**Hand-over after the visit: belt for narrow conveyors**

The customer moves dry plastic granules, chips and small turned parts from machines to bins. Their flat belts spill at both sides, and the frames have no room for fixed skirts. They need a green profiled conveyor belt, endless and delivered as a roll, that keeps the goods on board by itself. Green on the carrying side, so that stray pale granules show. We expect 200 a year.

**Fixed by their conveyors**
- Loop 12,000 ±60 mm round the inside, width 140 ±2 mm; guides on the frame's cheeks keep it within 150 mm on both runs. One cheek comes off, so the belt goes on sideways.
- Two crowned pulleys, 100 mm diameter, 160 mm face. Take-up travel is 100 mm; each shaft bears 1,600 N at most.
- Flat steel bed under the carrying run. The return run hangs on central discs, 75 mm wide and 120 mm in diameter.
- The hopper lip is 25 mm above the bed.
- The drive gives 75 W at the pulley.

**Duty**
- Up to 20 kg on the carrying run, 0.5 m/s, slopes up to 15 degrees, two shifts a day.
- Goods lie up to 15 mm deep. Fines must not get under the belt.
- 0 to 60 °C, indoors, washed with warm water.

**Handling**
- One fitter carries and fits it: 7 kg at most.
- Spares stand rolled in a shelf bay 750 mm wide, 650 mm high and 160 mm deep.

**Price**
The works cost should stay near €120. They order a few at a time, so there is no big first batch to carry tooling.

**Our means**
We are a belt and conveyor fabricator: sheet metal, turning and milling, strip and wire bending (6 m feed), heated presses, hot-air and arc welding, cutting tables, and assembly. Stockists and subcontractors supply rollers, castings, mouldings, extrusions, textiles, films, fasteners and drives.

The designer's answer:

## What the conveyor asks of the belt

The carrying run holds 20 kg of goods and about 3 kg of belt. I take 0.2 for fabric sliding on steel.

- Bed friction on the slope: 23 × 9.81 × cos 15° × 0.2 = 44 N.
- Lifting the goods: 20 × 9.81 × sin 15° = 51 N. The belt's own weight balances between the two runs.
- Drive pull: 95 N, or 47 W at 0.5 m/s.

A rubbery underside with a friction of 0.5 would need 160 N, or 80 W, and the drive gives 75 W. So the underside stays bare fabric.

With half a turn of wrap at 0.2, the slack run needs 95 / (e^0.63 − 1) = 108 N to keep the pulley from slipping. Each run must therefore be fitted with at least 155 N.

The second load case is bending. The goods need a wall, and its top travels much further round a pulley than its root does.

## A wall that can go round a 100 mm pulley

With a 2.3 mm base and a 20 mm wall sunk 0.3 mm into it, the wall's top runs at a radius of 72 mm. The middle of the fabric, which keeps its length, runs at 50.75 mm.

| Option | Round the pulley | Verdict |
|---|---|---|
| Straight solid rib | Top stretches by 72 / 50.75 − 1 = 42% on every pass | Loses |
| Row of separate blocks | No stretch, but a gap at every block | Loses: goods and fines escape |
| Moulded wavy wall | Waves open | A €10,000 tool adds €50 a belt over one year; loses on cost |
| Strip on edge, folded into waves | Waves open | Chosen |

The strip is 20 × 1.5 mm. It stands 19.7 mm above the cover, for goods 15 mm deep. Its top is 22.0 mm above the bed, 3 mm under the hopper lip.

A 3 mm strip would bring the belt to about 8.2 kg, over the fitter's limit.

## How deep the waves may be

There are 530 waves round the loop, at a pitch of 22.65 mm. Each wave is 22 mm wide across the belt and has round crests joined by straight flanks of 9.2 mm. It holds 2 × (9.2 + π × 5.66) = 54 mm of strip. The pulley needs 22.65 × 72 / 50.75 = 32 mm at the top.

Two things bound the depth:

- **The roll.** Its tightest fold has an inside radius of about 17 mm, where the top edge needs about 50 mm a wave. An 18 mm wave holds only 46 mm and would be stored stretched.
- **The return discs.** They are 75 mm wide and the belt can wander 5 mm each way, so the channel must exceed 85 mm. With 3 mm of cover outside each wall, 22 mm waves leave 90 mm. 25 mm waves would leave 84 mm.

If the belt bends backwards round a disc, the pitch at the wall tops closes to about 15 mm. The flanks stay clear of each other.

## Ribs against rolling back

On a smooth cover, round parts roll back down a 15 degree slope. The thickest is 15 mm, with its axis 7.5 mm up. So 120 ribs stand across the channel, one every 100 mm; three stand 3 mm further along, to join the curved cover cleanly in the model. Each is 80 mm long, 3 mm thick and 8 mm high, and 7.7 mm once welded. It meets the part with an upright face.

A thin tube is the hardest to stop:

- Over the longest gap it rolls 103 − 3 − 15 = 85 mm and drops 85 × sin 15° = 22 mm.
- At the rib it keeps a quarter of that energy at most, enough to climb 5.5 mm. Getting over takes 5.8 mm.
- That holds from rest. A tube set down without spin on the moving slope meets the belt at 0.5 m/s and can roll off at 0.25 m/s, worth another 6.4 mm of drop. It can then climb 28.4 / 4 = 7.1 mm and get over.
- Even from rest, ribs 150 mm apart would leave it 8.5 mm of climb. Ribs 5 mm high, 4.7 mm once welded, would leave it 10.5 mm, where 3.0 mm takes it over.

The ribs lift the return run on its discs: 3 kg by 7.7 mm, five times a second, or about 1 W. The drive then gives 49 W.

## A base that pulls without stretching

A plain polyurethane band would be simplest. At about 20 MPa stiffness and 140 × 2.3 mm, 155 N stretches it by 2.4%. That is 144 mm of take-up, and there are 100 mm.

So a 1.5 mm two-ply polyester carcass bears the pull. It takes 10 N/mm at 1% stretch:

- Fitted at 0.3 to 0.5%, each run carries 420 to 700 N, and a shaft bears 1,400 N at most.
- Take-up is 60 mm for the length tolerance and 30 mm for stretch, 90 mm in all.
- The highest pull is 700 + 95 / 2 = 750 N. The belt is meant for up to 2,100 N, but the splice's strength isn't shown yet: it must be pulled to that load at 60 °C before release.

A 0.8 mm polyurethane cover lies on the carcass. The walls sink 0.3 mm into it, which leaves 0.5 mm over the fabric on a straight run.

## Closing the loop

One cheek comes off, so the belt can leave us already joined.

- **Metal fastener:** rides on the bed and leaves gaps for fines.
- **Overlap:** doubles the base, a 2.3 mm step.
- **Straight butt:** flat, but 750 N over 140 × 1.5 mm loads the melt in tension with 3.6 MPa.
- **Finger splice:** flat, and loaded in shear. Chosen.

Seven fingers, 80 mm long at 20 mm pitch, give 14 flanks and a seam of 1,129 mm, eight times the belt's width. Counting the carcass alone, 750 N shears it by 0.44 MPa and 2,100 N by 1.24 MPa. The ends lie 0.6 mm apart along the belt, and the press fills this with melt.

## Pieces, materials and processes

| Piece | Count | Material | Process | What it asks of the shape |
|---|---|---|---|---|
| Carcass | 1 | Fabric: two-ply polyester, impregnated and primed with polyurethane | Cut from the roll | One thickness; warp along the belt; both ends to one pattern |
| Top cover | 1 | Rubber PU: calendered TPU film, 85 Shore A | Cut from the roll | The same fingers as the carcass |
| Sidewalls A to E | 2 of each | TPU, 85 Shore A | Strip folded into waves | Even wall, round crests, open flanks |
| Rib | 120 | TPU, 85 Shore A | 8 × 3 mm strip cut to length | Upright faces; ends clear of the walls |

At 200 a year, and with the cost aim, everything is cut or folded from stock and nothing needs its own mould. Thermoplastic polyurethane in both walls and cover lets them be welded without a foot or glue. Ready-coated belting would save the laminating and is worth pricing.

One wall takes 530 × 54 mm = 28.6 m of strip, and our bender feeds 6 m. Four lengths would be 7.1 m each; five are about 5.7 m each, with 106 whole waves. Each tail nests in the next length's first crest, over one flank and 120 degrees of the crest, about 19 mm.

Fabric, film and strip are bought, and packing tape for the finished coil. The belt has no hardware.

## Standing on a shelf

The loop is laid flat, underside to underside, and wound from one fold. This makes a coil of 668 × 568 mm, 140 mm deep. The splice lies in the flat on which the coil stands, away from the folds. Each piece is drawn as it lies in the coil, although the belt is assembled uncoiled.

## Order of assembly

1. Laminate the cover to the carcass, flat, through hot rolls. The cover's blank is 7 mm longer, since it lies further out in the closed loop. Stretching the carcass by 0.06%, with 84 N, brings the fingers into register.
2. Mesh the fingers, press them hot and cool them under pressure.
3. Turn the loop on two drums and weld on the first wall with hot air, then the second. Weld the laps, then the ribs between the walls.
4. Check length, tracking and seams.
5. Lay the loop flat, wind it up cold and tape the coil, which is too limp to stay wound by itself. The tape isn't drawn.

## Check against the brief

| Target | Verdict |
|---|---|
| Loop 12,000 ±60, width 140 ±2 mm | Met: 12,000 and 140 mm nominal; measure each belt |
| 100 mm pulleys | Met along the wave: 32 of 54 mm used. The doubled laps are to be tested |
| Take-up 100 mm, shaft 1,600 N | Met when new: 90 mm and 1,400 N. Whether the 10 mm left takes up the fabric's creep is to be tested |
| Return discs 75 mm wide | Met, narrowly: 90 mm channel, 89 mm at the laps of one wall. A belt 138 mm wide can wander 6 mm and needs 87 mm, so the walls must be welded on with at least that between them |
| Hopper lip at 25 mm | Met: 22.0 mm |
| Goods 15 mm deep | Met: 19.7 mm |
| 20 kg, 15 degrees, 75 W | Met for pull: 49 W at a friction of 0.2, to be measured. Grip of the smooth cover is to be tested with the goods. Met by the sum, narrowly, for round parts that start from rest on the belt: they can climb 5.5 mm, and getting over a rib takes 5.8 mm. Not met by the sum for a thin tube set down on the moving slope, which can climb 7.1 mm. So the ribs must grow, which isn't drawn yet: at 10 mm high, 9.7 mm once welded, getting over takes 7.7 mm. That adds 70 g and can bring a heavy belt just over 7 kg, so each must be weighed. Before release, the ribs must be tested with these parts and over the return discs |
| No fines under the belt | Root and laps are welded without a gap; to be tested |
| Two shifts | To be tested: 4,800 pulley bends a day |
| 0 to 60 °C, washing | To be tested, mainly the splice and the root weld at 60 °C |
| 7 kg | Met, narrowly, as drawn: 6.3 kg ±10%. With the 10 mm ribs a heavy belt can just miss it, so none over 7 kg may be delivered |
| Shelf bay 750 × 650 × 160 mm | Met as drawn: 668 × 568 × 140 mm. How far the taped coil sags is to be tested |
| Green carrying side | Met: cover and walls |
| €120 | Not costed. Stock webs, folded strip and no moulds serve it; 120 rib welds work against it. Material and labour must be added up before release |

**Weak spots that stay open**

- **Wall tops in the coil.** As drawn, the top edge takes an estimated 37 mm a wave in the eye and 87 mm at the folds, while the strip holds 54 mm. The bender can't twist the strip to that shape; a real wall will fan out flatter. Uncoil the first belt and inspect these places.
- **Root depth in the coil.** Where the cover curves, the drawn root lies an estimated 0.03 to 0.57 mm deep. The shallow places are the first to check for lifting.
- **Ten laps.** Each is a stiff spot and one more weld.
- **Ribs on the return discs.** Each rib lifts the belt by 7.7 mm as it passes a disc, which makes noise and works the rib's weld.
- **Rib ends.** They stay 5 mm clear of the waves' crests, but where a rib faces an open fold, the way round its end is up to 8.6 mm wide. Round parts smaller than that can slip past. The customer must tell us their smallest; if it is under 8.6 mm, the ribs' length and their place against the waves must change.
- **Open folds.** Granules can lodge in them and must be brushed out. Whether the customer can do so with each wash is still to be asked; if not, the waves must be made shallower, and the coil's folds wider so that the wall tops aren't stored stretched.
- **Cut edges.** The cover shields only the carrying face of the fabric, so the edges rely on the impregnation.

design.py (build123d, millimetres) builds the pieces and their assembly, and ends with product, the parts list, where each made piece names the folder of its shop programs. Its other words: bodies: what moves as one, the first standing still; joins: how the copies of a body hold; order: each copy with the way it comes from, and how far; part_of: the larger machine; in_place: wound, tied or threaded where it sits; yearly: how many are made in a year; spec: the ratings, loads, sizes and flows of such a product.

FILE: design.py
"""Endless conveyor belt with corrugated sidewalls, laid flat and wound into a coil."""
import math
from collections import namedtuple
from functools import cache

from build123d import *


# Base: one strip of light belting to ISO 21183-1; width +-2 and length +-0.5% to ISO 15147
WIDTH = 140
LENGTH = 12000  # endless, round the underside
CARCASS = 1.5  # two polyester plies, which the mill impregnates and bonds flat with polyurethane
COVER = 0.8  # takes the walls' welds
BASE = CARCASS + COVER
LAYERS = {"Carcass": (0, CARCASS), "Top cover": (CARCASS, COVER)}  # height above the underside, thickness

# The base's only joint: a finger splice, 80 x 20, through carcass and cover
FINGER_LENGTH = 80
FINGERS = 7
SEAM = 0.6  # along the belt; the press fills it with melt

# Sidewalls: a footless strip on edge, whose root is welded down in the same wave all round
WALL_HEIGHT = 20
WALL = 1.5
WAVES = 530
PITCH = (LENGTH + math.pi * CARCASS) / WAVES  # along the middle of the carcass, which keeps its length in a bend
WAVE_WIDTH = 22
FLANK = WAVE_WIDTH - WALL - PITCH / 2  # a wave holds 54 of strip, of which its top needs 32 on a 100 pulley
MARGIN = 3  # of cover outside the root
WALL_SPACING = WIDTH - 2 * MARGIN - WAVE_WIDTH  # leaves a channel of 90
MELT = 0.3  # the root sinks into the cover as it is welded
# Five lapped lengths in place of one strip with one lap, since the bender feeds 6000 at most
WALL_LENGTHS = "ABCDE"
FIRST_LAP = 7866  # along the belt from the splice
LAP_ANGLE = 120  # a lap takes one flank and so much of a crest, 19 in all
# Where the belt is bent, the root keeps within the melt; the sag is how far the cover curves under a crest
LIFT, MOST_LIFT = 0.6, 0.2  # the flanks take this share of the sag, and so much at most
MOST_SAG, ARCH = 0.25, 1.3  # over more than this a crest arches, and its middle corner rises by so many sags
RIGHTING = 1  # a flank rises or sinks so far for each radian of its lean, which stands the next ones upright

# Ribs across the channel, which keep round parts up to 15 thick from rolling back
RIBS = 120  # one every 100, so that even a thin tube that starts from rest is too slow to hop them
RIB = 3
RIB_HEIGHT = 8  # 7.7 once welded, above the axis of such a part
RIB_LENGTH = 80  # clears the crests, whose tops lean 4 into the channel at the coil's folds
STEPPED, STEP = (72, 88, 93), 3  # these ribs stand so far along, where their overlap with the curved cover is found

# The coil: corners (x, y, radius) of the line between the two undersides, from the eye outward.
# Its axis is z. The splice lies in the flat on which it stands, at y = 0.
# Packing tape keeps the limp coil wound; it is left off
RUN_GAP = 0.4
COIL = [
    (-63, 230, 44), (-105, 299, 44), (-58, 333, 64), (4, 340, 180), (110, 312, 68), (67, 189, 77),
    (-25, 180, 265), (-109, 192, 84), (-155, 326, 90), (-52, 388, 140), (94, 374, 120), (143, 277, 85),
    (108, 152, 115), (-28, 131, 340), (-124, 151, 78), (-179, 229, 205), (-186, 341, 105), (-87, 438, 190),
    (123, 417, 170), (192, 284, 130), (144, 109, 160), (-22, 87, 445), (-148, 104, 135), (-211, 194, 245),
    (-244, 342, 140), (-111, 487, 240), (152, 460, 220), (241, 290, 160), (194, 120, 185), (73, 46, 240),
    (-154, 45, 200), (-250, 162, 185), (-293, 350, 170), (-131, 545, 295), (167, 498, 265), (294, 310, 210),
    (230, 77, 220), (72, 0, 175), (-164, 0, 205), (-267, 105, 250),
]
OUTER_FOLD = [(-297, 139, 375), (-350, 215, 33), (-322, 292, 17), (-300, 164, 160)]
INNER_FOLD = [(-16, 252, 46), (83, 388, 23), (43, 256, 48), (35, 232, 29), (-30, 228, 80)]
LOOP = COIL[-2:] + OUTER_FOLD + COIL[::-1] + INNER_FOLD + COIL[:-2]
SPLICE = -23  # x of its middle
SOLE = RUN_GAP / 2 + BASE + WALL_HEIGHT - MELT

ACROSS = Vector(0, 0, 1)
Bend = namedtuple("Bend", "start end heading axis angle radius")


def turned(start, heading, axis, angle, radius):
    """The bend that leaves a point along a heading."""
    inward = axis.cross(heading) * radius
    return Bend(start, start + inward - inward.rotate(Axis((0, 0, 0), axis), angle), heading, axis, angle, radius)


def rounded(before, corner, after, radius=None, reach=None):
    """The bend that rounds one corner of a line, by its radius or by its reach along each leg."""
    into, out = (corner - before).normalized(), (after - corner).normalized()
    angle = into.get_angle(out)
    slope = math.tan(math.radians(angle / 2))
    radius = radius or reach / slope
    return turned(corner - into * radius * slope, into, into.cross(out).normalized(), angle, radius)


def line_through(start, bends, end):
    """Arcs, and the straights between them."""
    edges = [Edge.make_tangent_arc(bend.start, bend.heading, bend.end) for bend in bends]
    gaps = zip([start, *(bend.end for bend in bends)], [*(bend.start for bend in bends), end])
    for i, (a, b) in reversed(list(enumerate(gaps))):
        if a != b:
            edges.insert(i, Edge.make_line(a, b))
    return Wire(edges)


def belt_run(height, short=0):
    """Start, bends and end of the loop at a height above the underside; each end may stop short of the splice."""
    corners, lift = [Vector(x, y) for x, y, _ in LOOP], RUN_GAP / 2 + height
    bends = [rounded(corners[i - 1], corners[i], corners[(i + 1) % len(LOOP)], radius)
             for i, (_, _, radius) in enumerate(LOOP)]
    # The coil takes its size from the belt's length
    fit = (LENGTH - math.pi * RUN_GAP) / line_through(bends[0].start, bends, bends[0].start).length
    bends = [turned(bend.start * fit + ACROSS.cross(bend.heading) * lift, bend.heading, bend.axis, bend.angle,
                    bend.radius * fit - lift * bend.axis.Z) for bend in bends]
    return Vector(SPLICE - short, -lift), bends, Vector(SPLICE + short, -lift)


def finger_line(x):
    """The zigzag across the belt, about x."""
    return [(x - (-1) ** i * FINGER_LENGTH / 2, WIDTH * (i / FINGERS - 1) / 2) for i in range(2 * FINGERS + 1)]


def make_layer(name):
    """A layer of the base: the carcass bears the pull; the cover carries the goods and takes the walls' welds."""
    height, thickness = LAYERS[name]
    head, bends, tail = belt_run(height + thickness / 2, FINGER_LENGTH / 2 + SEAM)
    with BuildPart() as layer:
        with BuildSketch(Plane(head, x_dir=ACROSS, z_dir=bends[0].heading)):
            Rectangle(WIDTH, thickness)
        sweep(path=line_through(head, bends, tail))
        with BuildSketch(Plane.XZ.offset(-head.Y)):
            for root, side in ((head.X, -1), (tail.X, 1)):
                with BuildLine():
                    Polyline((root, -WIDTH / 2), *finger_line(SPLICE + side * SEAM / 2), (root, WIDTH / 2), close=True)
                make_face()
        extrude(amount=thickness / 2, both=True)
    return layer.part


def crest(start, over, end, heading):
    """The root from one flank to the next: a half circle, or three arcs that arch over a fold of the cover."""
    radius, up = (end - start).length / 2, ACROSS.cross(end - start).normalized()
    sag = (over - start).dot(up)
    start, end = (point + heading * ((WAVE_WIDTH - WALL) / 2 - radius) for point in (start, end))
    if sag < MOST_SAG:
        return [turned(start, heading, heading.cross(end - start).normalized(), 180, radius)]
    reach, rise = radius * math.tan(math.radians(30)), sag * ARCH
    tip = (start + end) / 2 + up * rise + heading * (reach + math.sqrt(reach ** 2 - rise ** 2))
    corners = [start, start + heading * reach, tip, end + heading * reach, end]
    return [rounded(*corners[i:i + 3], reach=reach) for i in range(3)]


@cache
def half_waves():
    """Round a whole wall, half a pitch apart: the way up each flank, and the bends of the crest that follows it.

    Round a bend of the belt the crests open into cones. Their tops keep their depth where a free strip
    would draw flatter, since the bender can't twist it
    """
    middle, halves = line_through(*belt_run(CARCASS / 2)), []
    shares = [(FIRST_LAP / PITCH + i / 4) / WAVES % 1 for i in range(4 * WAVES + 2)]
    ups = [ACROSS.cross(middle % share) for share in shares]
    welds = [middle @ share + up * (BASE - MELT - CARCASS / 2) for share, up in zip(shares, ups)]
    start, flank = welds[0], ups[0]
    for over, place, beyond, up in zip(welds[1::2], welds[2::2], welds[3::2], ups[2::2]):
        place += up * min(LIFT * (place - (over + beyond) / 2).dot(up), MOST_LIFT)
        lean = (flank + up).dot((place - start).normalized())
        end = place - up * RIGHTING * lean
        halves.append((flank, crest(start, over, end, ACROSS * (-1) ** len(halves))))
        start, flank = end, flank - flank.project_to_line(end - start) * 2
    return halves


def wall_run(letter):
    """The plane of one length's head, and the bends of its root. Its tail steps on by one wall, into the next length's first crest."""
    count = 2 * WAVES // len(WALL_LENGTHS)
    first = WALL_LENGTHS.index(letter) * count
    halves = (half_waves() * 2)[first:first + count + 1]
    *bends, last = [bend for _, arcs in halves[:-1] for bend in arcs]
    last = turned(last.start, last.heading, last.axis, 180, last.radius + WALL / 2)
    nest = halves[-1][1][0]
    lap = turned(Vector(last.end.X, last.end.Y, nest.start.Z), nest.heading, nest.axis, LAP_ANGLE, nest.radius - WALL)
    return Plane(bends[0].start - ACROSS * FLANK, x_dir=halves[0][0].cross(ACROSS), z_dir=ACROSS), [*bends, last, lap]


def make_sidewall(letter):
    """Keeps the goods on the belt; its waves open round a pulley."""
    head, bends = wall_run(letter)
    with BuildPart() as wall:
        with BuildSketch(head):
            Rectangle(WALL, WALL_HEIGHT, align=(Align.CENTER, Align.MIN))
        sweep(path=line_through(head.origin, bends, bends[-1].end), clean=False)
    return wall.part


def make_rib():
    """Stops round parts that roll back down a slope."""
    with BuildPart() as rib:
        Box(RIB_LENGTH, RIB, RIB_HEIGHT, align=(Align.CENTER, Align.CENTER, Align.MIN))
    return rib.part


def rib_places():
    """Round the loop, evenly but for the stepped ribs, with the splice midway between two; each root sinks into the cover."""
    middle, places = line_through(*belt_run(CARCASS / 2)), []
    for i in range(RIBS):
        share = (i + 0.5) / RIBS + (STEP / middle.length if i + 1 in STEPPED else 0)
        up = ACROSS.cross(middle % share)
        places.append(Location(Plane(middle @ share + up * (BASE - MELT - CARCASS / 2), x_dir=ACROSS, z_dir=up)))
    return places


if __name__ == "__main__":
    upright = Location((0, 0, SOLE), (90, 0, 0))
    sides = [upright * Location((0, 0, z)) for z in (WALL_SPACING / 2, -WALL_SPACING / 2)]
    walls = {letter: make_sidewall(letter) for letter in WALL_LENGTHS}
    rib = make_rib()
    assembly = Compound(children=[
        upright * make_layer("Carcass"),  # Carcass-1
        upright * make_layer("Top cover"),  # Top cover-1
        *[side * walls["A"] for side in sides],  # Sidewall A
        *[side * walls["B"] for side in sides],  # Sidewall B
        *[side * walls["C"] for side in sides],  # Sidewall C
        *[side * walls["D"] for side in sides],  # Sidewall D
        *[side * walls["E"] for side in sides],  # Sidewall E
        *[upright * place * rib for place in rib_places()],  # Rib
    ])

FABRIC = "fabric"  # belting carcass, 1.4 kg/m2 and 10 N/mm at 1% stretch, sold impregnated and primed
STRIP = "TPU"
FILM = "rubber PU"
SHORE_A = 85  # walls, ribs and cover
GREEN = "#1c5544 plastic"
WALL_COPIES = [[f"Sidewall {letter}-{side}" for letter in WALL_LENGTHS] for side in (1, 2)]
RIB_COPIES = [f"Rib-{i + 1}" for i in range(RIBS)]

product = {
    "name": f"Endless conveyor belt with corrugated sidewalls, {WIDTH} x {LENGTH} ({LENGTH // 2} laid flat)",
    "yearly": 200,
    "part_of": "belt conveyor",
    "pieces": {
        "Carcass": {"folder": "carcass", "material": FABRIC, "finish": "#eee6e4 fabric"},
        "Top cover": {"folder": "top_cover", "material": FILM, "finish": GREEN},
        **{f"Sidewall {letter}": {"folder": f"sidewall_{letter.lower()}", "material": STRIP, "finish": GREEN}
           for letter in WALL_LENGTHS},
        "Rib": {"folder": "rib", "material": STRIP, "finish": GREEN},
    },
    # The belt bends all along its length and runs round its conveyor; coiled, it is one body
    "bodies": {"belt": []},
    "joins": [
        # The carcass's primer bonds the cover as the two run flat through hot rolls
        ["Top cover-1", "Carcass-1", "glue"],
        # Hot-air welds: all along the walls' roots, over each lap, and under each rib
        *[[copy, "Top cover-1", "weld"] for wall in WALL_COPIES for copy in wall],
        *[[copy, wall[i - 1], "weld"] for wall in WALL_COPIES for i, copy in enumerate(wall)],
        *[[copy, "Top cover-1", "weld"] for copy in RIB_COPIES],
    ],
    # The base is laminated and spliced flat, takes its walls and ribs as it turns on two drums, and is coiled last, cold;
    # each piece is put here where it lies in the coil
    "order": [
        {"put": ["Carcass-1"]},
        *[{"put": [copy], "in_place": "wound"}
          for copy in ("Top cover-1", *WALL_COPIES[0], *WALL_COPIES[1], *RIB_COPIES)],
    ],
    # Uncoiled, it is driven by friction on pulleys of 100 or more, with a working pull of up to 2100 N
    # Mass +-10%: the impregnated carcass weighs 2350, the cover 1600, the walls 2100, the ribs 280
    "spec": {"size": [668, WIDTH, 568], "grams": 6300, "celsius": [0, 60],
             "mates": [["Carcass-1", "flat belt 140 on conveyor pulleys 100 x 160"]]},
}
